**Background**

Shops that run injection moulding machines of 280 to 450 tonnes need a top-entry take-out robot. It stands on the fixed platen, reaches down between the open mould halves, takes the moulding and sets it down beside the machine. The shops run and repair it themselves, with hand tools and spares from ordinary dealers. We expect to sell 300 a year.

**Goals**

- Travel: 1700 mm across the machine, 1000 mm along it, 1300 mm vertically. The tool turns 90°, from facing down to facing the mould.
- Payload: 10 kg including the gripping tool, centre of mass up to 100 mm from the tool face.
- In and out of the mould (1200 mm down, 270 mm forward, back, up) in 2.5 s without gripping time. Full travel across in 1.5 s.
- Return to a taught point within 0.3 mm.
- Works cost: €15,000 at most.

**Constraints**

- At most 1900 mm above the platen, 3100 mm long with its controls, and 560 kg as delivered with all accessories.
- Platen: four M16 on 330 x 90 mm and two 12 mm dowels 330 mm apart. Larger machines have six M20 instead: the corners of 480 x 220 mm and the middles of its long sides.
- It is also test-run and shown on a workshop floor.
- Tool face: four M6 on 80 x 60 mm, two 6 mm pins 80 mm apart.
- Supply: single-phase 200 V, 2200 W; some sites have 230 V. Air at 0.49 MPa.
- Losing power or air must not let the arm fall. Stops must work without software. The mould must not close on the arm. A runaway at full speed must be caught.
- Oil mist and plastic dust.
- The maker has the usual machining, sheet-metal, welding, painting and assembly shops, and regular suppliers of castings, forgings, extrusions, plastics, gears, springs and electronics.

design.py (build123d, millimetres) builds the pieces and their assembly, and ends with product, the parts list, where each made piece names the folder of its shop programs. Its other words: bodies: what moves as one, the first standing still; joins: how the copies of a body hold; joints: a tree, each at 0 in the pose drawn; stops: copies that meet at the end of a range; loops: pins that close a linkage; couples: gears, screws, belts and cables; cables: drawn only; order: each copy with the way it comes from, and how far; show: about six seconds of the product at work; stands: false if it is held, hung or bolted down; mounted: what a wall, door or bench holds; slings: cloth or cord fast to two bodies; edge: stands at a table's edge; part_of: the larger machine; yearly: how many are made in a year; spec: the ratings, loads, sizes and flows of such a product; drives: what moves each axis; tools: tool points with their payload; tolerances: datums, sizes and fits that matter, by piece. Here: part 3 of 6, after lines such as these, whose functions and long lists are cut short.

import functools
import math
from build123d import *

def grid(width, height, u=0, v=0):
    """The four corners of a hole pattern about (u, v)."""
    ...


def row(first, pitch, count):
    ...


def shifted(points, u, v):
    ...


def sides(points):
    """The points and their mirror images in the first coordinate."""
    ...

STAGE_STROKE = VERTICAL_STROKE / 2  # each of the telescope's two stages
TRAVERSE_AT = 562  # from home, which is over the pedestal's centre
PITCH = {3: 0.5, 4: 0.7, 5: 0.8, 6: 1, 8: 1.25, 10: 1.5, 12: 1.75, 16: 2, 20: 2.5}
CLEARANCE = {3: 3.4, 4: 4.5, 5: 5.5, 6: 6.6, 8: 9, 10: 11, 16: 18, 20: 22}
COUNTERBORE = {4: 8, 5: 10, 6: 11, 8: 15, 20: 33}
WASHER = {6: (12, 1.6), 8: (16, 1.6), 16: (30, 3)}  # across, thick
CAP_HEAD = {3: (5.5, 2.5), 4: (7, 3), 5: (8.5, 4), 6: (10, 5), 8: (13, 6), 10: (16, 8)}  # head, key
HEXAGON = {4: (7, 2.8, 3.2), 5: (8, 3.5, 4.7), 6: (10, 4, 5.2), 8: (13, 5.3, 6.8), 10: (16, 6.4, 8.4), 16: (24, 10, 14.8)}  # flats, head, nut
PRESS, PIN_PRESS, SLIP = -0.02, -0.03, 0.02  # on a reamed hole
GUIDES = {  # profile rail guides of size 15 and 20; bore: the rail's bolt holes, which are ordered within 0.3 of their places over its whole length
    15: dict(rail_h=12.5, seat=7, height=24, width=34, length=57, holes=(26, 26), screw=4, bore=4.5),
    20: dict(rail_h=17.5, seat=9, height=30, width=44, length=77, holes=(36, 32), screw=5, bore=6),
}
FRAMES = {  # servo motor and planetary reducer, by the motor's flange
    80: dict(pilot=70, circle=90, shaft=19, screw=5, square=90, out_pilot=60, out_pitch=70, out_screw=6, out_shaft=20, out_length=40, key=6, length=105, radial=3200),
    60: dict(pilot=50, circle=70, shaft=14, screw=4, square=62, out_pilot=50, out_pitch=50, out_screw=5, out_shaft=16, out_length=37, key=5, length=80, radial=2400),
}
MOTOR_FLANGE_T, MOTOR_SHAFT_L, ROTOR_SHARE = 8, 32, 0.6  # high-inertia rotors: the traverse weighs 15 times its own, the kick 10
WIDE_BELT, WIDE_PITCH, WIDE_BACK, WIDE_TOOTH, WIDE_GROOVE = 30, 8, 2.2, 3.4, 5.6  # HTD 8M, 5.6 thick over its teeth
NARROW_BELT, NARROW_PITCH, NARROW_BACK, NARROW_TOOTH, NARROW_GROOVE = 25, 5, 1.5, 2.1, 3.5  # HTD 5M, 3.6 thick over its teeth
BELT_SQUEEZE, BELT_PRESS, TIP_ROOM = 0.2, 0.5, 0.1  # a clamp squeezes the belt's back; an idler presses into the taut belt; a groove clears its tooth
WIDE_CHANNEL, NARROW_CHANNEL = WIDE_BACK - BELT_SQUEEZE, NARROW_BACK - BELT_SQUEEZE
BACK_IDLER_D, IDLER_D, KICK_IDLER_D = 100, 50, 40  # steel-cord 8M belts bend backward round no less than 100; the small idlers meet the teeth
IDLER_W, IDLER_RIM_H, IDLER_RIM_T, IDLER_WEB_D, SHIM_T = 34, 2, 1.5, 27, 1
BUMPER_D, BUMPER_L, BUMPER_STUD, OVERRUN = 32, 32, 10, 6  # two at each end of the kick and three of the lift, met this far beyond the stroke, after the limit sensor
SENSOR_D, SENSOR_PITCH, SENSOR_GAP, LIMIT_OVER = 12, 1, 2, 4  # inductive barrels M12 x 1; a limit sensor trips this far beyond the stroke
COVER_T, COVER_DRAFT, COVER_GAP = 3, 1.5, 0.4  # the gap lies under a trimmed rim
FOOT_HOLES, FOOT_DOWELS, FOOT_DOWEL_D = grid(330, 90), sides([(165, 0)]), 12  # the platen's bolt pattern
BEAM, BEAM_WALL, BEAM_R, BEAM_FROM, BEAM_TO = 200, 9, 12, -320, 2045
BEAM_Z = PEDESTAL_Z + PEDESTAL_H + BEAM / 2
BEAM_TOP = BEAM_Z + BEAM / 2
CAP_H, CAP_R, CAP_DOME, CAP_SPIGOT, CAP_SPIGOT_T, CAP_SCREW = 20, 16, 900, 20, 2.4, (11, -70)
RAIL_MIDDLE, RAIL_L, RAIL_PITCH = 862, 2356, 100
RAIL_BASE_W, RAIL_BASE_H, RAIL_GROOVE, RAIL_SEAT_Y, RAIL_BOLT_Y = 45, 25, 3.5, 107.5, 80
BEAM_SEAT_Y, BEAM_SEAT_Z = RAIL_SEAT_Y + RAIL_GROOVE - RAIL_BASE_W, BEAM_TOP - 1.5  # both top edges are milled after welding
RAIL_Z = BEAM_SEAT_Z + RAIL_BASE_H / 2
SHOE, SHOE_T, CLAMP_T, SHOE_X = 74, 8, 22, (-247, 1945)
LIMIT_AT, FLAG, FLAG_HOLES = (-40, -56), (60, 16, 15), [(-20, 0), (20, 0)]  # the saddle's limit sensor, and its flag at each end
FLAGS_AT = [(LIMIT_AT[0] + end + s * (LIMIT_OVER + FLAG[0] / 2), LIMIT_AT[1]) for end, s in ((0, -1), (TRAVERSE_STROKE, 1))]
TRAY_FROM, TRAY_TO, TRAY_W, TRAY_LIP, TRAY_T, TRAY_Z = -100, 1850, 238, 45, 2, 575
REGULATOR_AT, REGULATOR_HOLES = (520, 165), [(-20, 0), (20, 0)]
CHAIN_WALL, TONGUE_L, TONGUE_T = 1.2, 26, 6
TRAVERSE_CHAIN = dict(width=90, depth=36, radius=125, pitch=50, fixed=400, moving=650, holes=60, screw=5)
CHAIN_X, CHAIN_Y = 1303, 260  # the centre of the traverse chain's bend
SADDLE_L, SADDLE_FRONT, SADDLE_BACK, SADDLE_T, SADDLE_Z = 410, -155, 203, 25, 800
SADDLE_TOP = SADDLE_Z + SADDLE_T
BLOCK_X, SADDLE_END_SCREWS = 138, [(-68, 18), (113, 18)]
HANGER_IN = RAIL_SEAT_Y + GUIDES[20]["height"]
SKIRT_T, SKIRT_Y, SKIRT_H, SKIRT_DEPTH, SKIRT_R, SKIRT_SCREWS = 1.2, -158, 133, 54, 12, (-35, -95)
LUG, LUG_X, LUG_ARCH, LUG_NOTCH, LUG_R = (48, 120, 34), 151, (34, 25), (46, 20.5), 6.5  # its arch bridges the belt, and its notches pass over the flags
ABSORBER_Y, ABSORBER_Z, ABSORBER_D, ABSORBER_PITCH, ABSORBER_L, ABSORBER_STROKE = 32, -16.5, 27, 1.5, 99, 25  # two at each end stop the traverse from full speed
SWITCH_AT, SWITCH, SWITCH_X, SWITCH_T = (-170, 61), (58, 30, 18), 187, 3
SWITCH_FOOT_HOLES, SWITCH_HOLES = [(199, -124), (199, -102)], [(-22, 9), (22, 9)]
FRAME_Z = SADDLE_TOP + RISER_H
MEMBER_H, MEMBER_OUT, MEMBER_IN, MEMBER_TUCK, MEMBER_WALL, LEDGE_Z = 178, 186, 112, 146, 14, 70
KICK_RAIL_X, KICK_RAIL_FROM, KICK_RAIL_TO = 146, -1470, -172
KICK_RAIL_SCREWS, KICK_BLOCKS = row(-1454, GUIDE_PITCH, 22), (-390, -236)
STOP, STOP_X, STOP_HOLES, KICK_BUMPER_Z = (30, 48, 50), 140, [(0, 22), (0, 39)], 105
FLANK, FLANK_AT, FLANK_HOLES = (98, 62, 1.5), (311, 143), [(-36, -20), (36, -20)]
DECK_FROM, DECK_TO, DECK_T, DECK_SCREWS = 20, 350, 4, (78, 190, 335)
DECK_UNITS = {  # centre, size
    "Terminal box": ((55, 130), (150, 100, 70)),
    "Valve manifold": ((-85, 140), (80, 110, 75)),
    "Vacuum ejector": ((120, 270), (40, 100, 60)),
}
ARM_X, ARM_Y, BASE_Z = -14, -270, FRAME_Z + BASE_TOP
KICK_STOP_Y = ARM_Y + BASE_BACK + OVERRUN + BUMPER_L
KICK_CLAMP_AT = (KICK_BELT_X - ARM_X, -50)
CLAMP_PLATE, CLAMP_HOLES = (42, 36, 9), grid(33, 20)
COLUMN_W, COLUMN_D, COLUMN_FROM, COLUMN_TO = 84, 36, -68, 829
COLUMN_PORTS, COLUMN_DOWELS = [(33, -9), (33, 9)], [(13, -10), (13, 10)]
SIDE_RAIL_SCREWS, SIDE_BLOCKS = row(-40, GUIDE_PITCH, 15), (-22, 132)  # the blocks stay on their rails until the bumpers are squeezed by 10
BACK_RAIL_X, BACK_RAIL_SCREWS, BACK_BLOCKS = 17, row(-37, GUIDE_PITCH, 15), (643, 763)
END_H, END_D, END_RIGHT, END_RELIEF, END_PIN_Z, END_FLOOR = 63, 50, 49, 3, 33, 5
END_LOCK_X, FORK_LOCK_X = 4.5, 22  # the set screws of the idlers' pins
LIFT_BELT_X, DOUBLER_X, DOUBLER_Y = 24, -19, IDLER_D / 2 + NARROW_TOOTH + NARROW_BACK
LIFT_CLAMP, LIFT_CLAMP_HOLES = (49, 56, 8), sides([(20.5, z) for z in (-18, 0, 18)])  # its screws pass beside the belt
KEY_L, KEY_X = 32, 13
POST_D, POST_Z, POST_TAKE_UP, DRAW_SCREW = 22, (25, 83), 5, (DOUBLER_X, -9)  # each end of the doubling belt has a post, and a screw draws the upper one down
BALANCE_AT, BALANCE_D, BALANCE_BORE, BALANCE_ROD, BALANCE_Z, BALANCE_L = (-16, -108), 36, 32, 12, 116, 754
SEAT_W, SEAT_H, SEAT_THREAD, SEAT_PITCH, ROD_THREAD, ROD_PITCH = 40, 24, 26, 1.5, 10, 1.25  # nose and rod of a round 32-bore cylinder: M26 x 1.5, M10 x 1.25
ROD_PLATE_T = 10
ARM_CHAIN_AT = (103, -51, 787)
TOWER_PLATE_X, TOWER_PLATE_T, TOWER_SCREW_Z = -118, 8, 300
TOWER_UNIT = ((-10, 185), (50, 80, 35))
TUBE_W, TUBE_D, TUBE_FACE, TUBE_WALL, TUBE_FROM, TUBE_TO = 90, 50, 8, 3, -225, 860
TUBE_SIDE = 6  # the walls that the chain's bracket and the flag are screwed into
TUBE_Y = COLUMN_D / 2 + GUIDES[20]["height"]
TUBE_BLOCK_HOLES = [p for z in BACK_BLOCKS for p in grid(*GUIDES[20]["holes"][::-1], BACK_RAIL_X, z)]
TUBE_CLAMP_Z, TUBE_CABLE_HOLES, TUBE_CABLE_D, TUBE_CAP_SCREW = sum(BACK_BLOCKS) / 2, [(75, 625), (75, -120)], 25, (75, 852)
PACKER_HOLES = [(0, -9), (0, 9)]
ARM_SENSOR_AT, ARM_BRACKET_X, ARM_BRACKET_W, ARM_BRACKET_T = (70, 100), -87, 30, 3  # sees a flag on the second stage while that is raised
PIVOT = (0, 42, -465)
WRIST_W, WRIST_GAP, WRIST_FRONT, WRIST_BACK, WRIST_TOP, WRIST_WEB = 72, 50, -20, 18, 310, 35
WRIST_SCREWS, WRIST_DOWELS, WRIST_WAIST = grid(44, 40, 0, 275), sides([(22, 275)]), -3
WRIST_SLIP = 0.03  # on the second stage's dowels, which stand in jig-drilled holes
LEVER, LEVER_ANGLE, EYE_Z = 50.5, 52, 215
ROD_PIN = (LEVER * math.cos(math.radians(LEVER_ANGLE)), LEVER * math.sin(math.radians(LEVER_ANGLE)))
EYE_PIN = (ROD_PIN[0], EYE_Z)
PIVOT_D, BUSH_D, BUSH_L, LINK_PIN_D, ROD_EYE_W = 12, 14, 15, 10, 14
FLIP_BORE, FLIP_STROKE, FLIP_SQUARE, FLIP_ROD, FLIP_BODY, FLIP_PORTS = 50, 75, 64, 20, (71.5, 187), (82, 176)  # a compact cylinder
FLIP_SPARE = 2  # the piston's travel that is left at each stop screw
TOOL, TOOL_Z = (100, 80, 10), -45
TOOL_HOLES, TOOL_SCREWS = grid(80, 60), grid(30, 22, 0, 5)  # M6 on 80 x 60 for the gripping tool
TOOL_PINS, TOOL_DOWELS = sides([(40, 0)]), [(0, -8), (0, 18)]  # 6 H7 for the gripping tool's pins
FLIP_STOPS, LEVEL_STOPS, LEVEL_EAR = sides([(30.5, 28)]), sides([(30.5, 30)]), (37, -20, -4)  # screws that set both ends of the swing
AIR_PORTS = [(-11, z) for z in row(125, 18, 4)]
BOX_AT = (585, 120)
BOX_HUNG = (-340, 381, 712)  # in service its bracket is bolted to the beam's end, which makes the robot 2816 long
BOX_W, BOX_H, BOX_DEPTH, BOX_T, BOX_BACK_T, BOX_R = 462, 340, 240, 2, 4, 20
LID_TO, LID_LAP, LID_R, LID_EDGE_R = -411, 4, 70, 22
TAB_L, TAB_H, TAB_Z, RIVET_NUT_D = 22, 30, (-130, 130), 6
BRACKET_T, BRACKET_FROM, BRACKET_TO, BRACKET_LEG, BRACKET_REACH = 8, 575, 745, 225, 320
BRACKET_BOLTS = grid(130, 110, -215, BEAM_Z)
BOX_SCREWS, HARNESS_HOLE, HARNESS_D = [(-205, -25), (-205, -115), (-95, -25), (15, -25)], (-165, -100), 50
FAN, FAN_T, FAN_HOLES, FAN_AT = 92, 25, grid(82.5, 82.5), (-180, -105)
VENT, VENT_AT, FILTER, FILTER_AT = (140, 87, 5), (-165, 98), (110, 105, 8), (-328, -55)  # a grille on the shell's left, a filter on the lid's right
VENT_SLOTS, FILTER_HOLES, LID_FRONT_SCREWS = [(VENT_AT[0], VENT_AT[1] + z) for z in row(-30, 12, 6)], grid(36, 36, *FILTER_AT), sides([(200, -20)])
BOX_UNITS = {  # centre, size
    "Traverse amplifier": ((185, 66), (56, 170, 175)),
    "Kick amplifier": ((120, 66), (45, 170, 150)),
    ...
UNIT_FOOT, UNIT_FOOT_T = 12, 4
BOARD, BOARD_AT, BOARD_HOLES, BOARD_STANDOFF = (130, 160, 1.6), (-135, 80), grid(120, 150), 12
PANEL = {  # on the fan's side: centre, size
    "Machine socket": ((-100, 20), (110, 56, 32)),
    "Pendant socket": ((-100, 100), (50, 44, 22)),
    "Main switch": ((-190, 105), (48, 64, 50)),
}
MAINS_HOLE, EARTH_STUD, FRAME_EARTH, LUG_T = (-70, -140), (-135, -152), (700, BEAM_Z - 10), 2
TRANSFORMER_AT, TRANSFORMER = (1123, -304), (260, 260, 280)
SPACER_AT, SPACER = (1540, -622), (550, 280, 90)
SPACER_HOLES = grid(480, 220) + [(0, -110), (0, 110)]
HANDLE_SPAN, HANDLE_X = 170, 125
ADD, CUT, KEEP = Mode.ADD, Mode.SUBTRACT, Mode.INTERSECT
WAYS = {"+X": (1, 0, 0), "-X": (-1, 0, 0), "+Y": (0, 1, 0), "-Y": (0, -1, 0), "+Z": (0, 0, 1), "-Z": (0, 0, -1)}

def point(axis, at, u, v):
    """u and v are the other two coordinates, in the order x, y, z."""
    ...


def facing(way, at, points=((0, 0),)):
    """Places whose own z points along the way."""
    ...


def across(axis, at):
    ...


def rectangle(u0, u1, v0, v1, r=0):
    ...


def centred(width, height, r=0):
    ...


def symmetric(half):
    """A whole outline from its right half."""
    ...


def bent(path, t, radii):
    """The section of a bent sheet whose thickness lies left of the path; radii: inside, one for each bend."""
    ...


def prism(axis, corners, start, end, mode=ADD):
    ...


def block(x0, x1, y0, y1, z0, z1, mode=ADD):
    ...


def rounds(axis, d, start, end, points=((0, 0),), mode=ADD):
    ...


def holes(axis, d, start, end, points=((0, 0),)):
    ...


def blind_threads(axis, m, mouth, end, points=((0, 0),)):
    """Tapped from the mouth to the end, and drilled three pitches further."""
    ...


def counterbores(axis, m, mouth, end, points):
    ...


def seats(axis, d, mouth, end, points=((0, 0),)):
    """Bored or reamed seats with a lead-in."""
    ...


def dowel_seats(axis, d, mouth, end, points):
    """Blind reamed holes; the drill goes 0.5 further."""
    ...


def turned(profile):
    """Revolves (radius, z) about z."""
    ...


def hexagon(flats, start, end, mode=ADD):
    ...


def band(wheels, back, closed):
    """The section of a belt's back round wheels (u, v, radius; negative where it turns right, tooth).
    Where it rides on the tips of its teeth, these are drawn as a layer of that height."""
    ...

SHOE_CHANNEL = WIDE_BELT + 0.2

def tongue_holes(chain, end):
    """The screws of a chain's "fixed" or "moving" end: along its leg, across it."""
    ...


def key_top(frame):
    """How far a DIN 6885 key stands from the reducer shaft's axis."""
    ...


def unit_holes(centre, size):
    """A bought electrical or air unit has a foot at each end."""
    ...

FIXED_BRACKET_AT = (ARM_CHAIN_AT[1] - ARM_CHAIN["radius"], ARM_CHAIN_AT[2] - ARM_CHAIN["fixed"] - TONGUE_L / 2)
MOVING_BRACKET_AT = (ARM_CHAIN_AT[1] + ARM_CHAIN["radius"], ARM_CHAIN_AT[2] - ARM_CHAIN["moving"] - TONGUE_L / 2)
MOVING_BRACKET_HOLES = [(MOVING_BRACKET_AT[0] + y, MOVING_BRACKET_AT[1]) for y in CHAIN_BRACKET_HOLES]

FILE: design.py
def make_lift_clamp():
    """Its two lands bear on the stage's end at z = 0, and its channel squeezes the belt's back."""
    with BuildPart() as clamp:
        prism("Z", centred(*LIFT_CLAMP[:2], 2), 0, LIFT_CLAMP[2])
        block(-SHOE_CHANNEL / 2, SHOE_CHANNEL / 2, -LIFT_CLAMP[1], LIFT_CLAMP[1], 0, WIDE_CHANNEL, CUT)
        holes("Z", CLEARANCE[4], 0, LIFT_CLAMP[2], LIFT_CLAMP_HOLES)
    return clamp.part


def make_rod_plate():
    x, y = BALANCE_AT
    with BuildPart() as plate:
        prism("Z", [(END_RIGHT, 20, 4), (2, 20, 8), (x - 16, y + 10, 20), (x - 16, y - 16, 12), (x + 18, y - 16, 12), (END_RIGHT, -20, 20)], -ROD_PLATE_T, 0)
        holes("Z", CLEARANCE[8], -ROD_PLATE_T, 0, COLUMN_PORTS)
        holes("Z", CLEARANCE[6], -ROD_PLATE_T, 0, [(END_LOCK_X, 0)])  # lets a key through
        holes("Z", 10.2, -ROD_PLATE_T, 0, [BALANCE_AT])
    return plate.part


def tube_section(at):
    with BuildSketch(Plane.XY.offset(at)) as section:
        with Locations((0, TUBE_D / 2)):
            RectangleRounded(TUBE_W, TUBE_D, 3)
        with Locations((0, (TUBE_D + TUBE_FACE - TUBE_WALL) / 2)):
            RectangleRounded(TUBE_W - 2 * TUBE_SIDE, TUBE_D - TUBE_FACE - TUBE_WALL, 1, mode=CUT)
    return section.sketch


TUBE_CLAMP_HOLES = shifted(PACKER_HOLES, DOUBLER_X, TUBE_CLAMP_Z)


def make_second_stage():
    """Its thick face is y = 0; the holes in its back let a key through."""
    section, side = tube_section(TUBE_FROM), (TUBE_W / 2 - TUBE_SIDE, TUBE_W / 2)
    with BuildPart() as tube:
        extrude(section, TUBE_TO - TUBE_FROM)
        holes("Y", CLEARANCE[5], 0, TUBE_FACE, TUBE_BLOCK_HOLES)
        holes("Y", CLEARANCE[6], 0, TUBE_FACE, TUBE_CLAMP_HOLES)
        holes("Y", 11, TUBE_D - TUBE_WALL, TUBE_D, TUBE_BLOCK_HOLES + TUBE_CLAMP_HOLES)
        holes("Y", 6, 0, TUBE_FACE, shifted(WRIST_SCREWS, 0, PIVOT[2]))
        seats("Y", 6 + PIN_PRESS, 0, TUBE_FACE, shifted(WRIST_DOWELS, 0, PIVOT[2]))
        holes("X", 5, -side[1], -side[0], [(ARM_SENSOR_AT[0] - TUBE_Y, ARM_SENSOR_AT[1] + z) for z, _ in FLAG_HOLES])
        holes("X", 5, *side, shifted(MOVING_BRACKET_HOLES, -TUBE_Y, 0))
        holes("X", TUBE_CABLE_D, *side, shifted(TUBE_CABLE_HOLES[:1], -TUBE_Y, 0))
        holes("X", TUBE_CABLE_D, -TUBE_W, TUBE_W, shifted(TUBE_CABLE_HOLES[1:], -TUBE_Y, 0))
        holes("X", CLEARANCE[4], -TUBE_W, TUBE_W, shifted([TUBE_CAP_SCREW], -TUBE_Y, 0))
    return tube.part


def make_tube_cap():
    left, right = TUBE_SIDE + 0.2 - TUBE_W / 2, TUBE_W / 2 - TUBE_SIDE - 0.2
    with BuildPart() as cap:
        prism("Z", rectangle(-TUBE_W / 2, TUBE_W / 2, 0, TUBE_D, 3), 0, 4)
        prism("Z", rectangle(left, right, TUBE_FACE + 0.2, TUBE_D - TUBE_WALL - 0.2, 3), -15, 0)
        for mouth, end in ((left, left + 11), (right, right - 11)):
            blind_threads("X", 4, mouth, end, shifted([TUBE_CAP_SCREW], -TUBE_Y, -TUBE_TO))
    return cap.part


CLAMP_PACKER_T = TUBE_Y - DOUBLER_Y


def make_clamp_packer():
    """The second stage is screwed to z = 0, once the clamp has been screwed on through it."""
    with BuildPart() as packer:
        prism("Z", centred(*CLAMP_PLATE[:2], 2), 0, CLAMP_PACKER_T)
        counterbores("Z", 4, 0, CLAMP_PACKER_T, CLAMP_HOLES)
        holes("Z", 6, 0, CLAMP_PACKER_T, PACKER_HOLES)
    return packer.part

# ================================================================ wrist
def make_wrist_body():
    lap, tube_end = TUBE_Y - PIVOT[1], TUBE_FROM - PIVOT[2]
    reach, low, high = LEVEL_EAR
    corners = [(WRIST_FRONT, low, 18), (reach, low, 2), (reach, high, 3), (WRIST_BACK, high, 8.5), (WRIST_BACK, FLIP_BODY[0] - 30, 20), (WRIST_WAIST, FLIP_BODY[0] - 9, 20),
               (WRIST_WAIST, EYE_Z - 14, 8.5), (EYE_PIN[0] + 15, EYE_Z - 14, 12), (EYE_PIN[0] + 15, tube_end - 10, 6),
               (lap, tube_end - 10, 8.5), (lap, WRIST_TOP), (WRIST_FRONT + 4, WRIST_TOP), (WRIST_FRONT + 4, tube_end + 4, 20), (WRIST_FRONT, tube_end - 8, 20)]
    with BuildPart() as body:
        prism("X", corners, -WRIST_W / 2, WRIST_W / 2)
        prism("Y", rectangle(-WRIST_GAP / 2, WRIST_GAP / 2, -40, tube_end + 2, 9), 2, 60, CUT)  # room for the flip block and the cylinder's eye
        prism("Y", rectangle(-WRIST_GAP / 2, WRIST_GAP / 2, -40, WRIST_WEB, 9), WRIST_FRONT, 2, CUT)
        seats("X", PIVOT_D + PIN_PRESS, WRIST_W / 2, -WRIST_W / 2)
        seats("X", LINK_PIN_D + PIN_PRESS, WRIST_W / 2, -WRIST_W / 2, [EYE_PIN])
        holes("Y", CLEARANCE[6], WRIST_FRONT, lap, WRIST_SCREWS)
        blind_threads("Y", 6, WRIST_FRONT, WRIST_FRONT + 13, FLIP_STOPS)
        holes("Z", 5, low, high, LEVEL_STOPS)
        seats("Y", 6 + WRIST_SLIP, lap, WRIST_FRONT, WRIST_DOWELS)
        holes("X", 4.2, -WRIST_W, WRIST_W, AIR_PORTS)
        for s in (-1, 1):
            holes("X", 5, s * WRIST_W / 2, s * (WRIST_W / 2 - 8), AIR_PORTS)
    return body.part


FLIP_W = WRIST_GAP - 0.2


def make_flip_block():
    face, (y, z) = TOOL_Z + TOOL[2], ROD_PIN
    with BuildPart() as flip:
        prism("X", [(-16, face), (26, face), (26, 2, 12), (y + 12, z - 10, 10), (y + 12, z + 12, 11), (y - 12, z + 12, 10), (6, 16, 10), (-16, 16, 14)], -FLIP_W / 2, FLIP_W / 2)
        block(-ROD_EYE_W / 2 - 2, ROD_EYE_W / 2 + 2, -30, 60, 13, 60, CUT)
        seats("X", BUSH_D + PIN_PRESS, FLIP_W / 2, -FLIP_W / 2)
        seats("X", LINK_PIN_D + PIN_PRESS, FLIP_W / 2, -FLIP_W / 2, [ROD_PIN])
        blind_threads("Z", 6, face, face + 15, TOOL_SCREWS)
        dowel_seats("Z", 5 + PIN_PRESS, face, face + 10, TOOL_DOWELS)
    return flip.part


def make_tool_plate():
    with BuildPart() as plate:
        prism("Z", centred(*TOOL[:2], 6), 0, TOOL[2])
        counterbores("Z", 6, 0, TOOL[2], TOOL_SCREWS)
        holes("Z", 6, 0, TOOL[2], TOOL_HOLES)
        seats("Z", 5 + SLIP, TOOL[2], 0, TOOL_DOWELS)
        seats("Z", 6 + SLIP, 0, TOOL[2], TOOL_PINS)
    return plate.part


# ================================================================ control box
BOX_UNIT_HOLES = [p for unit in BOX_UNITS.values() for p in unit_holes(*unit)]
TAB_HOLES = [(-BOX_DEPTH - TAB_L / 2 - 2, z) for z in TAB_Z]
SOCKET_HOLES = [p for centre, size in PANEL.values() for p in shifted(sides([(size[0] / 2 + 7, 0)]), *centre)]
BRACKET_BEAM_HOLES = shifted(BRACKET_BOLTS, -BOX_HUNG[0], -BOX_HUNG[2])
BRACKET_STUD_HOLES = shifted(BOARD_HOLES[::2], BOARD_AT[0] + BOX_HUNG[1] - BEAM / 2, BOARD_AT[1])
VENT_HOLES, FILTER_SCREWS = [grid(size[0] - 14, size[1] - 14) for size in (VENT, FILTER)]


def make_box_bracket():
    """The box is screwed to x = 0; in service y = 0 lies on the beam's back."""
    x, y, z = BOX_HUNG[0], BOX_HUNG[1] - BEAM / 2, BOX_HUNG[2]
    with BuildPart() as bracket:
        prism("Z", bent([(0, BRACKET_REACH), (0, 0), (BRACKET_LEG, 0)], BRACKET_T, [12]), BRACKET_FROM - z, BRACKET_TO - z)
        holes("Y", CLEARANCE[8], 0, BRACKET_T, BRACKET_BEAM_HOLES)
        holes("X", 8, 0, BRACKET_T, shifted(BOX_SCREWS, y, 0))
        holes("Y", 11, 0, BRACKET_T, [(BEAM_FROM + CAP_SCREW[0] - x, BEAM_Z + CAP_SCREW[1] - z)])  # round the beam cap's screw
        holes("X", 6.6, 0, BRACKET_T, BRACKET_STUD_HOLES)  # round the board's studs
        holes("X", 6.6, 0, BRACKET_T, [(u, v) for u, v in shifted(BOX_UNIT_HOLES, y, 0) if u < BRACKET_REACH and BRACKET_FROM < v + z < BRACKET_TO])  # and the units' screws
        holes("X", HARNESS_D, 0, BRACKET_T, shifted([HARNESS_HOLE], y, 0))
    return bracket.part


def make_box_back():
    with BuildPart() as back:
        prism("X", symmetric([(BOX_W / 2, -BOX_H / 2), (BOX_W / 2, BOX_H / 2, BOX_R + BOX_T)]), -BOX_BACK_T, 0)
        holes("X", CLEARANCE[8], -BOX_BACK_T, 0, BOX_SCREWS)
        holes("X", HARNESS_D, -BOX_BACK_T, 0, [HARNESS_HOLE])
        holes("X", 4, -BOX_BACK_T, 0, BOX_UNIT_HOLES + [EARTH_STUD])
        holes("X", 3, -BOX_BACK_T, 0, shifted(BOARD_HOLES, *BOARD_AT))
    return back.part


def make_box_shell():
    y, z = BOX_W / 2, BOX_H / 2
    with BuildPart() as shell:
        prism("X", bent([(y, -z), (y, z), (-y, z), (-y, -z)], BOX_T, [BOX_R, BOX_R]), -BOX_DEPTH, -BOX_BACK_T)
        for s in (-1, 1):
            for level in TAB_Z:
                low, high, tip = level - TAB_H / 2, level + TAB_H / 2, -BOX_DEPTH - TAB_L
                prism("Y", [(-BOX_DEPTH, low), (-BOX_DEPTH, high), (tip, high, 5), (tip, low, 5)], s * (y - BOX_T), s * y)
        holes("Y", RIVET_NUT_D, -y, y, TAB_HOLES)
        holes("Y", FAN - 4, -y, 0, [FAN_AT])
        holes("Y", CLEARANCE[4], -y, 0, shifted(FAN_HOLES, *FAN_AT) + SOCKET_HOLES)
        holes("Y", 20.5, -y, 0, [MAINS_HOLE])
        for centre, size in PANEL.values():
            prism("Y", [(u + centre[0], v + centre[1], r) for u, v, r in centred(size[0] - 20, size[1] - 16, 3)], -y, 0, CUT)
        for x, level in VENT_SLOTS:
            prism("Y", rectangle(x - 52, x + 52, level - 3, level + 3, 2.9), y - BOX_T, y, CUT)
        holes("Y", CLEARANCE[4], 0, y, shifted(VENT_HOLES, *VENT_AT))
    return shell.part


def make_box_floor():
    with BuildPart() as floor:
        block(-BOX_DEPTH, -BOX_BACK_T, BOX_T - BOX_W / 2, BOX_W / 2 - BOX_T, 0, BOX_T)
    return floor.part


def lid_body(inset=0):
    """The control box's rounded cover; its rim is x = 0, and its sides lap the shell's tabs."""
    depth, past = LID_TO + BOX_DEPTH + inset, 10 * bool(inset)
    half = lambda size, x: size / 2 + LID_LAP - inset + x * math.tan(math.radians(COVER_DRAFT))
    shape = lambda size, *r: [(past, -half(size, past)), (past, half(size, past)), (depth, half(size, depth), *r), (depth, -half(size, depth), *r)]
    with BuildPart() as body:
        prism("Y", shape(BOX_H - 2 * LID_LAP, LID_R - inset), -BOX_W, BOX_W)
        prism("Z", shape(BOX_W), -BOX_H, BOX_H, KEEP)
        flanks = body.faces().sort_by(Axis.Y)
        fillet([e for f in (flanks[0], flanks[-1]) for e in f.edges() if e.center().X < past - 1], LID_EDGE_R - inset)
    return body.part


def make_box_lid():
    outside, room = lid_body(), lid_body(COVER_T)
    with BuildPart() as lid:
        add(outside)
        add(room, mode=CUT)
        block(-COVER_GAP, 10, -BOX_W, BOX_W, -BOX_H, BOX_H, CUT)
        holes("Y", CLEARANCE[4], -BOX_W, BOX_W, shifted(TAB_HOLES, BOX_DEPTH, 0))
        holes("Y", CLEARANCE[4], -BOX_W, 0, shifted(FILTER_SCREWS, FILTER_AT[0] + BOX_DEPTH, FILTER_AT[1]))
        holes("Y", 25, -BOX_W, 0, shifted(FILTER_HOLES, BOX_DEPTH, 0))
        holes("X", CLEARANCE[4], LID_TO, 0, LID_FRONT_SCREWS)
    return lid.part


def make_control_board():
    with BuildPart() as board:
        prism("Z", centred(*BOARD[:2]), 0, BOARD[2])
        holes("Z", 3.2, 0, BOARD[2], BOARD_HOLES)
    return board.part


HANDLES = [p for way, s in (("-Y", -1), ("+Y", 1)) for p in facing(way, s * SPACER[1] / 2, sides([(HANDLE_X, SPACER[2] / 2)]))]
HANDLES += [p for way, s in (("-X", -1), ("+X", 1)) for p in facing(way, s * SPACER[0] / 2, [(0, SPACER[2] / 2)])]
HANDLE_HOLES = sides([(HANDLE_SPAN / 2, 0)])


def make_platen_spacer():
    length, width, height = SPACER
    with BuildPart() as spacer:
        block(-length / 2, length / 2, -width / 2, width / 2, 0, height)
        counterbores("Z", 20, height, 0, SPACER_HOLES)  # the heads of the platen's bolts lie below the robot's foot
        dowel_seats("Z", FOOT_DOWEL_D + PIN_PRESS, height, height - 20, FOOT_DOWELS)
        blind_threads("Z", 16, height, height - 32, FOOT_HOLES)
        for s in (-1, 1):
            blind_threads("Y", 6, s * width / 2, s * (width / 2 - 13), sides(shifted(HANDLE_HOLES, HANDLE_X, height / 2)))
            blind_threads("X", 6, s * length / 2, s * (length / 2 - 13), shifted(HANDLE_HOLES, 0, height / 2))
    return spacer.part


# ================================================================ bought parts
@functools.cache
def standard(name):
    """A screw, nut, washer or dowel by its standard's name; a screw bears on z = 0."""
    kind, size = name.split()
    d, length = [float(v) for v in (size.lstrip("M") + "x0").split("x")[:2]]
    tip = min(0.12 * d, 0.6)
    shank = [(0, -length), (d / 2 - tip, -length), (d / 2, tip - length), (d / 2, 0)]
    with BuildPart() as part:
        if kind == "ISO4762":
            head, key = CAP_HEAD[d]
            turned(shank + [(head / 2, 0), (head / 2, 0.9 * d), (head / 2 - 0.09 * d, d), (0, d)])
            hexagon(key, 0.45 * d, d, CUT)
        elif kind == "ISO7380":
            turned(shank + [(0.95 * d, 0), (0.95 * d, 0.08 * d), (0.86 * d, 0.22 * d), (0.42 * d, 0.55 * d), (0, 0.55 * d)])
            hexagon(0.6 * d, 0.2 * d, d, CUT)
        elif kind == "ISO7089":
            turned(rectangle(0.53 * d, WASHER[d][0] / 2, 0, WASHER[d][1]))
        elif kind == "ISO4017":
            turned(shank + [(0, 0)])
            hexagon(HEXAGON[d][0], 0, HEXAGON[d][1])
        elif kind == "DIN6921":
            turned(shank + [(1.1 * d, 0), (1.1 * d, 0.15 * d), (0.8 * d, 0.35 * d), (0, 0.35 * d)])
            hexagon(HEXAGON[d][0], 0, d)
        elif kind == "ISO4026":
            turned(shank + [(0, 0)])
            hexagon(d / 2, -0.4 * length, 0, CUT)
        elif kind == "ISO4032":
            hexagon(HEXAGON[d][0], 0, HEXAGON[d][2])
            holes("Z", d, 0, d)
        else:
            turned([(0, 0), (0.4 * d, 0), (d / 2, 0.1 * d), (d / 2, length - 0.1 * d), (0.4 * d, length), (0, length)])
    return part.part


def female(m, start, end, points=((0, 0),), axis="Z"):
    return [{"male": False, "d": m, "pitch": PITCH[m], "from": point(axis, start, *p), "to": point(axis, end, *p)} for p in points]


def male(m, start, end, points=((0, 0),), pitch=None):
    return [{"male": True, "d": m, "pitch": pitch or PITCH[m], "from": (*p, start), "to": (*p, end)} for p in points]


def rail_section(size, play=0):
    half, high = size / 2 + play, GUIDES[size]["rail_h"] + play
    return symmetric([(half, 0), (half, 0.25 * size), (half - 2, 0.25 * size + 2), (half - 2, high - 5.5), (half, high - 3.5), (half, high - 1), (half - 1, high)])


def guide_rail(size, start, end, screws):
    guide = GUIDES[size]
    with BuildPart() as rail:
        prism("X", rail_section(size), start, end)
        holes("Z", guide["bore"], 0, guide["rail_h"], [(x, 0) for x in screws])
        holes("Z", 2 * guide["screw"] - 0.5, guide["seat"], guide["rail_h"], [(x, 0) for x in screws])
    return rail.part


@functools.cache
def guide_block(size):
    """A recirculating block with end wipers, on a rail along x."""
    guide = GUIDES[size]
    half, long, high = guide["width"] / 2, guide["length"] / 2, guide["height"]
    with BuildPart() as slider:
        block(9 - long, long - 9, -half, half, 4.5, high)
        prism("X", rectangle(0.5 - half, half - 0.5, 4.5, high - 0.5, 2), -long, long)
        prism("X", rail_section(size, 0.03), -long, long, CUT)
        holes("Z", guide["screw"], high, high - 8, grid(*guide["holes"]))
    return slider.part


def on_circle(frame):
    return grid(FRAMES[frame]["circle"] / 2**0.5, FRAMES[frame]["circle"] / 2**0.5)


MOTOR_PLUGS = lambda frame, length: [(0, frame / 2 + 9, z) for z in (62 - length, 20 - length)]  # power, encoder


def servo_case(frame, length):
    """The flange is z = 0 and the shaft points up; the plugs are on +y."""
    sizes, half = FRAMES[frame], frame / 2
    flat = (sizes["circle"] / 2 - sizes["screw"] - 0.5) * 2**0.5 - half
    eight = lambda k: symmetric([(k * flat, -k * half), (k * half, -k * flat), (k * half, k * flat), (k * flat, k * half)])
    with BuildPart() as case:
        prism("Z", centred(frame, frame, 5), -MOTOR_FLANGE_T, 0)
        prism("Z", eight(1), 34 - length, -MOTOR_FLANGE_T)
        prism("Z", eight(0.92), -length, 34 - length)
        rounds("Z", sizes["pilot"], 0, 3)
        for x, y, z in MOTOR_PLUGS(frame, length):
            prism("Z", rectangle(-13, 13, half - 6, y + 7, 3), z - 12, z + 12)
        holes("Z", CLEARANCE[sizes["screw"]], -MOTOR_FLANGE_T, 0, on_circle(frame))
        holes("Z", sizes["shaft"] + 0.06, 20 - length, 3)
        holes("Z", ROTOR_SHARE * frame + 1, -80.05, -19.95)
    return case.part


def servo_rotor(frame, length):
    sizes = FRAMES[frame]
    with BuildPart() as rotor:
        rounds("Z", sizes["shaft"], 21 - length, MOTOR_SHAFT_L)
        rounds("Z", ROTOR_SHARE * frame, -80, -20)
        block(0, sizes["shaft"] / 2 + 2, -sizes["key"] / 2, sizes["key"] / 2, 9, MOTOR_SHAFT_L - 2)
    return rotor.part


@functools.cache
def reducer_case(frame):
    """The output flange is z = 0; the motor bolts on below."""
    sizes = FRAMES[frame]
    back = -sizes["length"]
    with BuildPart() as case:
        prism("Z", centred(sizes["square"], sizes["square"], 5), -14, 0)
        rounds("Z", frame - 4, back + 22, -14)
        prism("Z", centred(frame, frame, 5), back, back + 22)
        rounds("Z", sizes["out_pilot"], 0, 4)
        holes("Z", sizes["pilot"] + SLIP, back, back + 4)
        holes("Z", sizes["out_shaft"] + 0.06, -20, 4)
        holes("Z", 0.7 * frame, -19.95, -36.05)
        holes("Z", sizes["shaft"] + 14.06, back + 5.95, -36)
        holes("Z", sizes["shaft"] + 6, back, back + 6)
        holes("Z", sizes["out_screw"], -14, 0, grid(sizes["out_pitch"], sizes["out_pitch"]))
        holes("Z", sizes["screw"], back, back + 14, on_circle(frame))
    return case.part


@functools.cache
def reducer_input(frame):
    sizes = FRAMES[frame]
    back = -sizes["length"]
    with BuildPart() as hub:
        rounds("Z", sizes["shaft"] + 14, back + 6, -36.05)
        holes("Z", sizes["shaft"], back, back + MOTOR_SHAFT_L + 1)
        block(0, sizes["shaft"] / 2 + 2.2, -sizes["key"] / 2, sizes["key"] / 2, back, back + MOTOR_SHAFT_L + 1, CUT)
    return hub.part


@functools.cache
def reducer_output(frame):
    sizes = FRAMES[frame]
    with BuildPart() as shaft:
        rounds("Z", sizes["out_shaft"] - 0.02, -20, sizes["out_length"])
        rounds("Z", 0.7 * frame - 1, -36, -20)
        block(0, key_top(frame), 0.01 - sizes["key"] / 2, sizes["key"] / 2 - 0.01, 7, sizes["out_length"] - 2)
    return shaft.part


def parallel_key():
    key = FRAMES[80]["key"]
    with BuildPart() as part:
        prism("X", centred(key - 0.02, KEY_L - 0.2, 2.9), key_top(80) - key, key_top(80))
    return part.part


def pulley_teeth(sizes):
    """HTD grooves flare toward the rim, and have a radius at root and tip."""
    r, p = sizes["d"] / 2, sizes["pitch"]
    with BuildSketch() as teeth:
        Circle(r)
        with PolarLocations(r, sizes["teeth"]):
            Polygon((-0.45 * p, -0.3 * p), (0.45 * p, -0.46 * p), (0.45 * p, 0.46 * p), (-0.45 * p, 0.3 * p), align=None, mode=CUT)
        fillet([v for v in teeth.vertices() if Vector(v).length > r - 0.1], 0.08 * p)
        fillet([v for v in teeth.vertices() if Vector(v).length < r - 0.35 * p], 0.33 * p)
    return teeth.sketch


def pulley(sizes):
    """A hobbed pulley, finish-bored, with a keyway and a set screw's thread over the key."""
    half, frame, teeth = sizes["width"] / 2, FRAMES[sizes["frame"]], pulley_teeth(sizes)
    with BuildPart() as wheel:
        extrude(teeth, half, both=True)
        rounds("Z", sizes["hub"], half, half + sizes["hub_l"])
        for s in (-1, 1) if sizes["flange"] else ():
            rounds("Z", sizes["flange"], s * half, s * (half + IDLER_RIM_T))
        holes("Z", frame["out_shaft"], -2 * half, 2 * half)
        block(0, key_top(sizes["frame"]) + 0.3, -frame["key"] / 2, frame["key"] / 2, -2 * half, 2 * half, CUT)
        holes("X", sizes["screw"], 0, sizes["hub"] / 2, [(0, half + sizes["hub_l"] / 2)])
    return wheel.part


def bumper():
    with BuildPart() as part:
        turned([(0, -BUMPER_STUD), (4, -BUMPER_STUD), (4, 0), (BUMPER_D / 2, 0), (BUMPER_D / 2, BUMPER_L, 3), (0, BUMPER_L)])
    return part.part


ABSORBER_NOSE, ABSORBER_CAP, ABSORBER_ROD, ABSORBER_FLATS = -7, 6, 8, 25


def absorber_body():
    """Lies in its lug, whose face z = 0 is the last stop; it is set by the flats on its tail."""
    tail = ABSORBER_NOSE - ABSORBER_L
    with BuildPart() as body:
        rounds("Z", ABSORBER_D, tail, ABSORBER_NOSE)
        for s in (-1, 1):
            block(s * ABSORBER_FLATS / 2, s * ABSORBER_D, -ABSORBER_D, ABSORBER_D, tail, tail + 12, CUT)
        holes("Z", 12.06, ABSORBER_NOSE - ABSORBER_STROKE - 16.1, ABSORBER_NOSE - 10)
        holes("Z", ABSORBER_ROD + 0.06, ABSORBER_NOSE - 10, ABSORBER_NOSE)
    return body.part


def absorber_plunger():
    with BuildPart() as plunger:
        rounds("Z", 12, ABSORBER_NOSE - 16, ABSORBER_NOSE - 10)
        rounds("Z", ABSORBER_ROD, ABSORBER_NOSE - 10, ABSORBER_STROKE)
        rounds("Z", 16, ABSORBER_STROKE - ABSORBER_CAP, ABSORBER_STROKE)
    return plunger.part


def proximity_sensor(reach, length):
    """A threaded barrel with its lock nut on z = 0."""
    with BuildPart() as part:
        rounds("Z", SENSOR_D, -reach, length - reach)
        hexagon(17, 0, 4)
    return part.part


def toothed_run(start, end, first_tooth):
    """The straight length of an open 8M belt, along x, with its teeth under z = 0."""
    teeth = [x for x in row(first_tooth - 3 * WIDE_PITCH, WIDE_PITCH, round((end - start) / WIDE_PITCH)) if x < end - 3]
    flank = [(x + u, v) for x in teeth for u, v in ((-2.7, 0), (-1.5, -WIDE_TOOTH), (1.5, -WIDE_TOOTH), (2.7, 0))]
    with BuildPart() as belt:
        prism("Y", [(start, WIDE_BACK), (start, 0), *flank, (end, 0), (end, WIDE_BACK)], -WIDE_BELT / 2, WIDE_BELT / 2)
    return belt.part


def omega_loop(ends, inner):
    """The stretch of an open belt that two back idlers, at x = ends, lift off the run (back at y = 0) and lead round the inner wheels."""
    near, far = [(x, BACK_IDLER_D / 2, BACK_IDLER_D / 2, 0) for x in ends]
    sections = band([near, *[(u, v, -d / 2, tooth) for u, v, d, tooth in inner], far], WIDE_BACK, False)
    with BuildPart() as belt:
        for section in sections:
            extrude(section, WIDE_BELT / 2, both=True)
        block(-500, 500, -10, 2 * BELT_PRESS, -WIDE_BELT, WIDE_BELT, CUT)
    return belt.part


def closed_belt(wheels):
    """A 5M belt round two wheels (u, v, diameter, tooth)."""
    sections = band([(u, v, d / 2, tooth) for u, v, d, tooth in wheels], NARROW_BACK, True)
    with BuildPart() as belt:
        for section in sections:
            extrude(section, NARROW_BELT / 2, both=True)
    return belt.part


def cable_chain(sizes):
    """A covered cable chain: the bend is toward +x about the y axis, the fixed leg below and the moving leg above."""
    half, outer, inner = sizes["width"] / 2, sizes["radius"], sizes["radius"] - sizes["depth"]
    middle = (outer + inner) / 2
    links = round(math.pi * middle / sizes["pitch"])
    joints = [Rot(0, a, 0) * Pos(middle, 0, 0) for a in row(-90, 180 / links, links + 1)]
    for end, s in (("fixed", -1), ("moving", 1)):
        joints += [Pos(-x, 0, s * middle) * Rot(0, 90, 0) for x in range(sizes["pitch"], sizes[end] - 15, sizes["pitch"])]

    def hairpin(inset):
        a, b = outer - inset, inner + inset
        with BuildSketch(across("Y", 0)) as side:
            with BuildLine():
                Polyline((0, a), (-sizes["moving"], a), (-sizes["moving"], b), (0, b))
                ThreePointArc((0, b), (b, 0), (0, -b))
                Polyline((0, -b), (-sizes["fixed"], -b), (-sizes["fixed"], -a), (0, -a))
                ThreePointArc((0, -a), (a, 0), (0, a))
            make_face()
        return side.sketch

    skin, room = hairpin(0), hairpin(CHAIN_WALL)
    with BuildPart() as chain:
        extrude(skin, half, both=True)
        extrude(room, half - CHAIN_WALL, both=True, mode=CUT)
        with Locations(*joints):
            Box(sizes["depth"] + 4, sizes["width"] - 8, 4, mode=CUT)
        with Locations(*[j * Pos(0, s * half, 0) for j in joints for s in (-1, 1)]):
            Box(sizes["depth"] - 4, 1, 2, mode=CUT)
        for end, s in (("fixed", -1), ("moving", 1)):
            block(-sizes[end] - TONGUE_L, 4 - sizes[end], -half, half, s * outer, s * (outer - TONGUE_T))
            holes("Z", CLEARANCE[sizes["screw"]], s * outer, s * (outer - TONGUE_T), tongue_holes(sizes, end))
    return chain.part


PISTON_Z, ROD_END_Z = BALANCE_L - 45, COLUMN_FROM - END_H - BALANCE_Z
REEDS = [(-BALANCE_D / 2 - 2.5, 0, PISTON_Z - 20 + z) for z in (-STAGE_STROKE - LIMIT_OVER, LIMIT_OVER)]


def balance_tube():
    """Stands on z = 0 by its threaded nose; the head has a vent, and a reed switch lies just beyond each end of the stroke."""
    with BuildPart() as tube:
        turned([(0, -SEAT_H), (SEAT_THREAD / 2, -SEAT_H), (SEAT_THREAD / 2, 0), (BALANCE_D / 2, 0), (BALANCE_D / 2, BALANCE_L), (0, BALANCE_L)])
        prism("Z", centred(BALANCE_D + 2, BALANCE_D + 2, 5), BALANCE_L - 30, BALANCE_L)
        rounds("Y", 10, -BALANCE_D / 2 - 4, 0, [(0, BALANCE_L - 15)])
        rounds("Z", BALANCE_D + 1, 320, 370)
        for x, _, z in REEDS:
            block(x - 2.5, x + 3.5, -3, 3, z, z + 24)
        rounds("Y", 10, -BALANCE_D / 2 - 8, 0, [(0, 14)])
        holes("Z", BALANCE_BORE + 0.06, PISTON_Z - STAGE_STROKE - 36, PISTON_Z + 20)
        holes("Z", BALANCE_ROD + 0.06, -SEAT_H, PISTON_Z)
    return tube.part


def balance_rod():
    with BuildPart() as rod:
        rounds("Z", BALANCE_BORE, PISTON_Z - 16, PISTON_Z)
        rounds("Z", BALANCE_ROD, ROD_END_Z, PISTON_Z)
        rounds("Z", ROD_THREAD, ROD_END_Z - 24, ROD_END_Z)
    return rod.part


FLIP_PISTON = FLIP_BODY[1] - 12


def flip_cylinder():
    """Hangs by its eye; z is counted from the flip pivot. Its ports and reed switches lie on the right."""
    with BuildPart() as body:
        prism("Z", centred(FLIP_SQUARE, FLIP_SQUARE, 6), *FLIP_BODY)
        block(-10, 10, -10, 10, FLIP_BODY[1], EYE_Z)
        rounds("X", 22, -FLIP_W / 2, FLIP_W / 2, [(0, EYE_Z)])
        block(0, FLIP_SQUARE / 2 + 3, 16, 24, FLIP_BODY[0] + 20, FLIP_BODY[1] - 20)
        rounds("X", 10, 0, FLIP_SQUARE / 2 + 10, [(0, z) for z in FLIP_PORTS])
        holes("X", LINK_PIN_D + 0.04, -FLIP_W, FLIP_W, [(0, EYE_Z)])
        holes("Z", FLIP_BORE + 0.06, FLIP_PISTON + FLIP_SPARE - 18 - FLIP_STROKE, FLIP_PISTON + FLIP_SPARE)
        holes("Z", FLIP_ROD + 0.06, FLIP_BODY[0], FLIP_PISTON)
    return body.part


def flip_rod():
    with BuildPart() as rod:
        rounds("Z", FLIP_BORE, FLIP_PISTON - 18, FLIP_PISTON)
        rounds("Z", FLIP_ROD, ROD_PIN[1] + 20, FLIP_PISTON)
        block(-ROD_EYE_W / 2, ROD_EYE_W / 2, -7, 7, ROD_PIN[1], ROD_PIN[1] + 20)
        rounds("X", 22, -ROD_EYE_W / 2, ROD_EYE_W / 2, [(0, ROD_PIN[1])])
        holes("X", LINK_PIN_D + 0.04, -FLIP_W, FLIP_W, [(0, ROD_PIN[1])])
    return rod.part


def air_fitting():
    with BuildPart() as fitting:
        rounds("Z", 5, -5, 0)
        hexagon(10, 0, 5)
        rounds("Z", 10, 5, 14)
        holes("Z", 2.5, -5, 14)
        holes("Z", 6, 4, 14)
    return fitting.part


def footed_unit(size):
    """An electrical or air unit on its feet at z = 0, with a strip of terminals or ports along its top."""
    width, length, height = size
    with BuildPart() as unit:
        prism("Z", centred(width, length, 2), 0, height)
        block(-12, 12, -length / 2 - UNIT_FOOT, length / 2 + UNIT_FOOT, 0, UNIT_FOOT_T)
        with Locations(*[(0, y, height) for y in row(-0.3 * length, 0.15 * length, 5)]):
            Box(0.5 * width, 0.1 * length, 8, mode=CUT)
        holes("Z", CLEARANCE[4], 0, UNIT_FOOT_T, unit_holes((0, 0), size))
    return unit.part


def panel_socket(size):
    """A multipin housing with its flange on z = 0."""
    with BuildPart() as socket:
        prism("Z", centred(size[0] + 26, size[1], 3), 0, 4)
        prism("Z", centred(size[0], size[1] - 8, 5), 4, size[2])
        prism("Z", centred(size[0] - 8, size[1] - 16, 3), 12, size[2], CUT)
        holes("Z", CLEARANCE[4], 0, 4, sides([(size[0] / 2 + 7, 0)]))
    return socket.part


def main_switch(size):
    """An enclosed isolator with its flange on z = 0; padlocks go through its handle."""
    width, length, height = size
    with BuildPart() as switch:
        prism("Z", centred(width + 26, length, 3), 0, 4)
        prism("Z", centred(width, length - 8, 4), 4, height - 20)
        rounds("Z", width - 4, height - 20, height - 14)
        prism("Z", centred(12, width - 6, 5), height - 14, height)
        holes("X", 8, -6, 6, sides([(10, height - 7)]))
        holes("Z", CLEARANCE[4], 0, 4, sides([(width / 2 + 7, 0)]))
    return switch.part


def grille(size, screws):
    """A louvred frame over a filter mat, on z = 0."""
    width, length, height = size
    with BuildPart() as part:
        prism("Z", centred(width, length, 4), 0, height)
        with Locations(*[(0, y, 0) for y in row(-30, 12, 6)]):
            Box(width - 30, 6, 3 * height, mode=CUT)
        holes("Z", CLEARANCE[4], 0, height, screws)
    return part.part


def grommet(d, bore, grip):
    lip = d / 2 + (1.5 if d > 20 else 0.8)
    with BuildPart() as part:
        turned([(bore / 2, -2), (lip, -2), (lip, 0), (d / 2, 0), (d / 2, grip), (lip, grip), (lip, grip + 2), (bore / 2, grip + 2)])
    return part.part


def rivet_nut():
    """Its flat head stands on z = 0 and fills the gap under the lid; the bulge behind the sheet is left out"""
    with BuildPart() as part:
        turned([(2, 0.5), (4.5, 0.5), (4.5, 0), (RIVET_NUT_D / 2, 0), (RIVET_NUT_D / 2, -8), (2, -8)])
    return part.part


def fan():
    with BuildPart() as part:
        prism("Z", centred(FAN, FAN, 5), 0, FAN_T)
        holes("Z", FAN - 4, 0, FAN_T)
        rounds("Z", 36, 2, FAN_T)
        with Locations((0, 0, FAN_T / 2)), PolarLocations(FAN / 3, 7):
            Box(30, 22, 1.5, rotation=(35, 0, 0))
        holes("Z", 4, 0, FAN_T, FAN_HOLES)
    return part.part


def fan_guard():
    with BuildPart() as part:
        prism("Z", centred(FAN + 14, FAN + 14, 6), 0, 7)
        with Locations(*[(0, y, 0) for y in row(-35, 10, 8)]):
            Box(68, 6, 20, mode=CUT)
        holes("Z", CLEARANCE[4], 0, 7, FAN_HOLES)
    return part.part


def hex_standoff(m, length, stud):
    """Male at z = 0, female at its top."""
    with BuildPart() as part:
        hexagon(m + 3, 0, length)
        rounds("Z", m, -stud, 0)
        holes("Z", m, length, length - 2.5 * m)
    return part.part


def switch_block():
    """Two digital pressure switches on one base: supply air and vacuum."""
    with BuildPart() as part:
        block(-SWITCH[0] / 2, SWITCH[0] / 2, -SWITCH[1] / 2, SWITCH[1] / 2, 0, 6)
        for s in (-1, 1):
            prism("Z", rectangle(s * 15 - 13, s * 15 + 13, -13, 4, 2), 6, SWITCH[2])
        holes("Z", CLEARANCE[3], 0, 6, SWITCH_HOLES)
    return part.part


def filter_regulator():
    """Hangs below z = 0 by its bracket: knob, body with gauge and ports, bowl and drain, and a lockable dump valve at its inlet."""
    with BuildPart() as part:
        block(-30, 30, -25, 20, -6, 0)
        block(-30, 30, -25, -21, -110, -6)
        turned([(0, -215), (4, -215), (4, -203), (19, -203, 12), (21, -125), (21, -110), (17, -110), (17, -30, 3), (0, -30)])
        prism("Z", centred(52, 46, 6), -125, -80)
        rounds("Y", 42, 23, 42, [(0, -102)])
        rounds("X", 13, -80, 45, [(0, -102)])
        block(-68, -32, -18, 18, -122, -82)
        rounds("Y", 28, 18, 34, [(-50, -102)])
        holes("Z", 5, -6, 0, REGULATOR_HOLES)
    return part.part

def transformer():
    width, depth, height = TRANSFORMER
    with BuildPart() as part:
        block(-width / 2 + 1, width / 2 - 1, -depth / 2 + 1, depth / 2 - 1, 30, height - 30)
        prism("Z", centred(width, depth, 2), height - 30, height)
        block(-width / 2 + 40, width / 2 - 40, -depth, depth, 30, 85, CUT)
        prism("X", [(-depth / 2 - 1, height - 34), (20 - depth / 2, height - 34), (-depth / 2 - 1, height - 72)], -95, 95, CUT)
        for x in (15 - width / 2, width / 2 - 15):
            block(x - 18, x + 18, -depth / 2 - 90, depth / 2, 0, 30)
            block(x - 15, x + 15, -depth / 2 - 90, -depth / 2, 3, 27, CUT)
        rounds("X", 34, 0, width / 2 + 14, [(85, height - 85), (85, height - 135)])
        rounds("X", 10, -width / 2 - 2, width / 2 + 2, grid(190, 110, 0, 165))
    return part.part


def bow_handle():
    with BuildPart() as part:
        prism("Y", bent([(HANDLE_SPAN / 2 + 8, 0), (HANDLE_SPAN / 2 + 8, 32), (-HANDLE_SPAN / 2 - 8, 32), (-HANDLE_SPAN / 2 - 8, 0)], 14, [2, 2]), -7, 7)
        holes("Z", CLEARANCE[6], 0, 32, HANDLE_HOLES)
        holes("Z", COUNTERBORE[6], 9, 32, HANDLE_HOLES)
    return part.part


# ================================================================ where the pieces lie
SADDLE = Pos(TRAVERSE_AT, 0, 0)
KICK_FRAME = Pos(TRAVERSE_AT, 0, FRAME_Z)
CARRIAGE = Pos(TRAVERSE_AT + ARM_X, ARM_Y, BASE_Z)
WRIST = CARRIAGE * Pos(PIVOT)
BOX = Pos(*BOX_AT, BOX_H / 2) * Rot(0, 0, 90)
HALF_TURN = Rot(0, 0, 180)


def at(datum, way, level, points=((0, 0),)):
    return [datum * place for place in facing(way, level, points)]


def axes(datum, origin, x, z):
    return datum * Location(Plane(origin, WAYS[x], WAYS[z]))


def on(places, way, level, points=((0, 0),)):
    return [p for place in places for p in at(place, way, level, points)]


RAIL_BASES = [turn * Pos(0, RAIL_SEAT_Y, 0) for turn in (Pos(RAIL_MIDDLE, 0, BEAM_SEAT_Z) * HALF_TURN, Pos(RAIL_MIDDLE, 0, BEAM_SEAT_Z))]
TRAVERSE_RAILS = on(RAIL_BASES, "+Y", 0, [(0, RAIL_BASE_H / 2)])
HANGERS = [SADDLE * turn * Pos(s * BLOCK_X, HANGER_IN, SADDLE_Z) for turn in (HALF_TURN, Pos()) for s in (-1, 1)]
SKIRTS = at(SADDLE, "+Z", SADDLE_Z, sides([(BLOCK_X, SKIRT_Y)]))
SHOES = [Pos(SHOE_X[0], 0, BEAM_TOP) * HALF_TURN, Pos(SHOE_X[1], 0, BEAM_TOP)]
BEAM_CAPS = [axes(Pos(), (BEAM_FROM, 0, BEAM_Z), "+Z", "-X"), axes(Pos(), (BEAM_TO, 0, BEAM_Z), "+Z", "+X")]
LUGS = [SADDLE * turn * Pos(LUG_X, 0, SADDLE_Z) for turn in (HALF_TURN, Pos())]
KICK_RAILS = [KICK_FRAME * Pos(s * KICK_RAIL_X, 0, LEDGE_Z) * Rot(0, 0, 90) for s in (-1, 1)]
SIDE_RAILS = [axes(CARRIAGE, (s * COLUMN_W / 2, 0, 0), "+Z", way) for way, s in (("-X", -1), ("+X", 1))]
BACK_RAIL = axes(CARRIAGE, (BACK_RAIL_X, COLUMN_D / 2, 0), "+Z", "+Y")
BLOCKS = {
    "Traverse": [p for way, s in (("-Y", -1), ("+Y", 1)) for p in at(SADDLE, way, s * RAIL_SEAT_Y, sides([(BLOCK_X, RAIL_Z)]))],
    "Kick": on(KICK_RAILS, "+Z", 0, [(y, 0) for y in KICK_BLOCKS]),
    "Side": on(SIDE_RAILS, "+Z", 0, [(z, 0) for z in SIDE_BLOCKS]),
    "Back": at(BACK_RAIL, "+Z", 0, [(z, 0) for z in BACK_BLOCKS]),
}
STAGE_ENDS = [CARRIAGE * Pos(0, 0, COLUMN_FROM) * Rot(180, 0, 0), CARRIAGE * Pos(0, 0, COLUMN_TO)]
END_MIDDLES = (COLUMN_FROM - END_H / 2, COLUMN_TO + END_H / 2)
DOUBLER_AXES = (COLUMN_FROM - END_PIN_Z, COLUMN_TO + END_PIN_Z)
LIFT_CLAMPS = at(CARRIAGE, "-Y", -END_D / 2, [(LIFT_BELT_X, z) for z in END_MIDDLES])
POSTS = [CARRIAGE * Pos(0, -DOUBLER_Y, z) for z in POST_Z]
POST_CLAMPS = on(POSTS, "+Y", 0, [(DOUBLER_X, 0)])
DOUBLER_CLAMP = at(CARRIAGE, "-Y", DOUBLER_Y, [(DOUBLER_X, TUBE_CLAMP_Z)])[0]
KICK_PACKER = CARRIAGE * Pos(*KICK_CLAMP_AT)
STOPS = at(KICK_FRAME, "+Z", LEDGE_Z, sides([(STOP_X, KICK_STOP_Y)]))
FLAGS = facing("+Z", BEAM_TOP, FLAGS_AT) + [axes(CARRIAGE, (-TUBE_W / 2, *ARM_SENSOR_AT), "+Z", "-X")]
FLANKS = [Location(Plane((TRAVERSE_AT + s * MEMBER_OUT, FLANK_AT[0], FRAME_Z + FLANK_AT[1]), (0, s, 0), (s, 0, 0))) for s in (-1, 1)]
DECK = KICK_FRAME * Pos(0, 0, MEMBER_H + DECK_T)
BOX_INSIDE = axes(BOX, (-BOX_BACK_T, 0, 0), "-Y", "-X")
GLAND = at(BOX, "+Y", -BOX_W / 2, [MAINS_HOLE])[0]
TOWER_INSIDE = CARRIAGE * Location(Plane((TOWER_PLATE_X - TOWER_PLATE_T, 0, 0), (0, -1, 0), (-1, 0, 0)))
UNITS = {name: (DECK * Pos(*centre), size) for name, (centre, size) in DECK_UNITS.items()}
UNITS |= {name: (BOX_INSIDE * Pos(-centre[0], centre[1]), size) for name, (centre, size) in BOX_UNITS.items()}
UNITS["Sensor box"] = (TOWER_INSIDE * Pos(-TOWER_UNIT[0][0], TOWER_UNIT[0][1]), TOWER_UNIT[1])
BOARD_SEAT = BOX_INSIDE * Pos(-BOARD_AT[0], BOARD_AT[1])
PANEL_SEATS = {name: at(BOX, "-Y", -BOX_W / 2, [centre])[0] for name, (centre, _) in PANEL.items()}
LEAN = math.tan(math.radians(COVER_DRAFT))
VENT_SEAT = at(BOX, "+Y", BOX_W / 2, [VENT_AT])[0]
FILTER_SEAT = at(BOX, "-Y", -BOX_W / 2 - LID_LAP - (FILTER_AT[0] + BOX_DEPTH) * LEAN, [FILTER_AT])[0] * Rot(0, -COVER_DRAFT, 0)
SWITCH_SEAT = axes(SADDLE, (SWITCH_X + SWITCH_T, SWITCH_AT[0], SADDLE_TOP + SWITCH_AT[1]), "+Y", "+X")
TRAVERSE_CHAIN_SEAT = Pos(CHAIN_X, CHAIN_Y, TRAY_Z + TRAVERSE_CHAIN["radius"])
ARM_CHAIN_SEAT = axes(CARRIAGE, ARM_CHAIN_AT, "+Z", "+Y")
FIXED_BRACKET = CARRIAGE * Pos(0, *FIXED_BRACKET_AT) * Rot(180, 0, 0)
MOVING_BRACKET = CARRIAGE * Pos(0, *MOVING_BRACKET_AT)
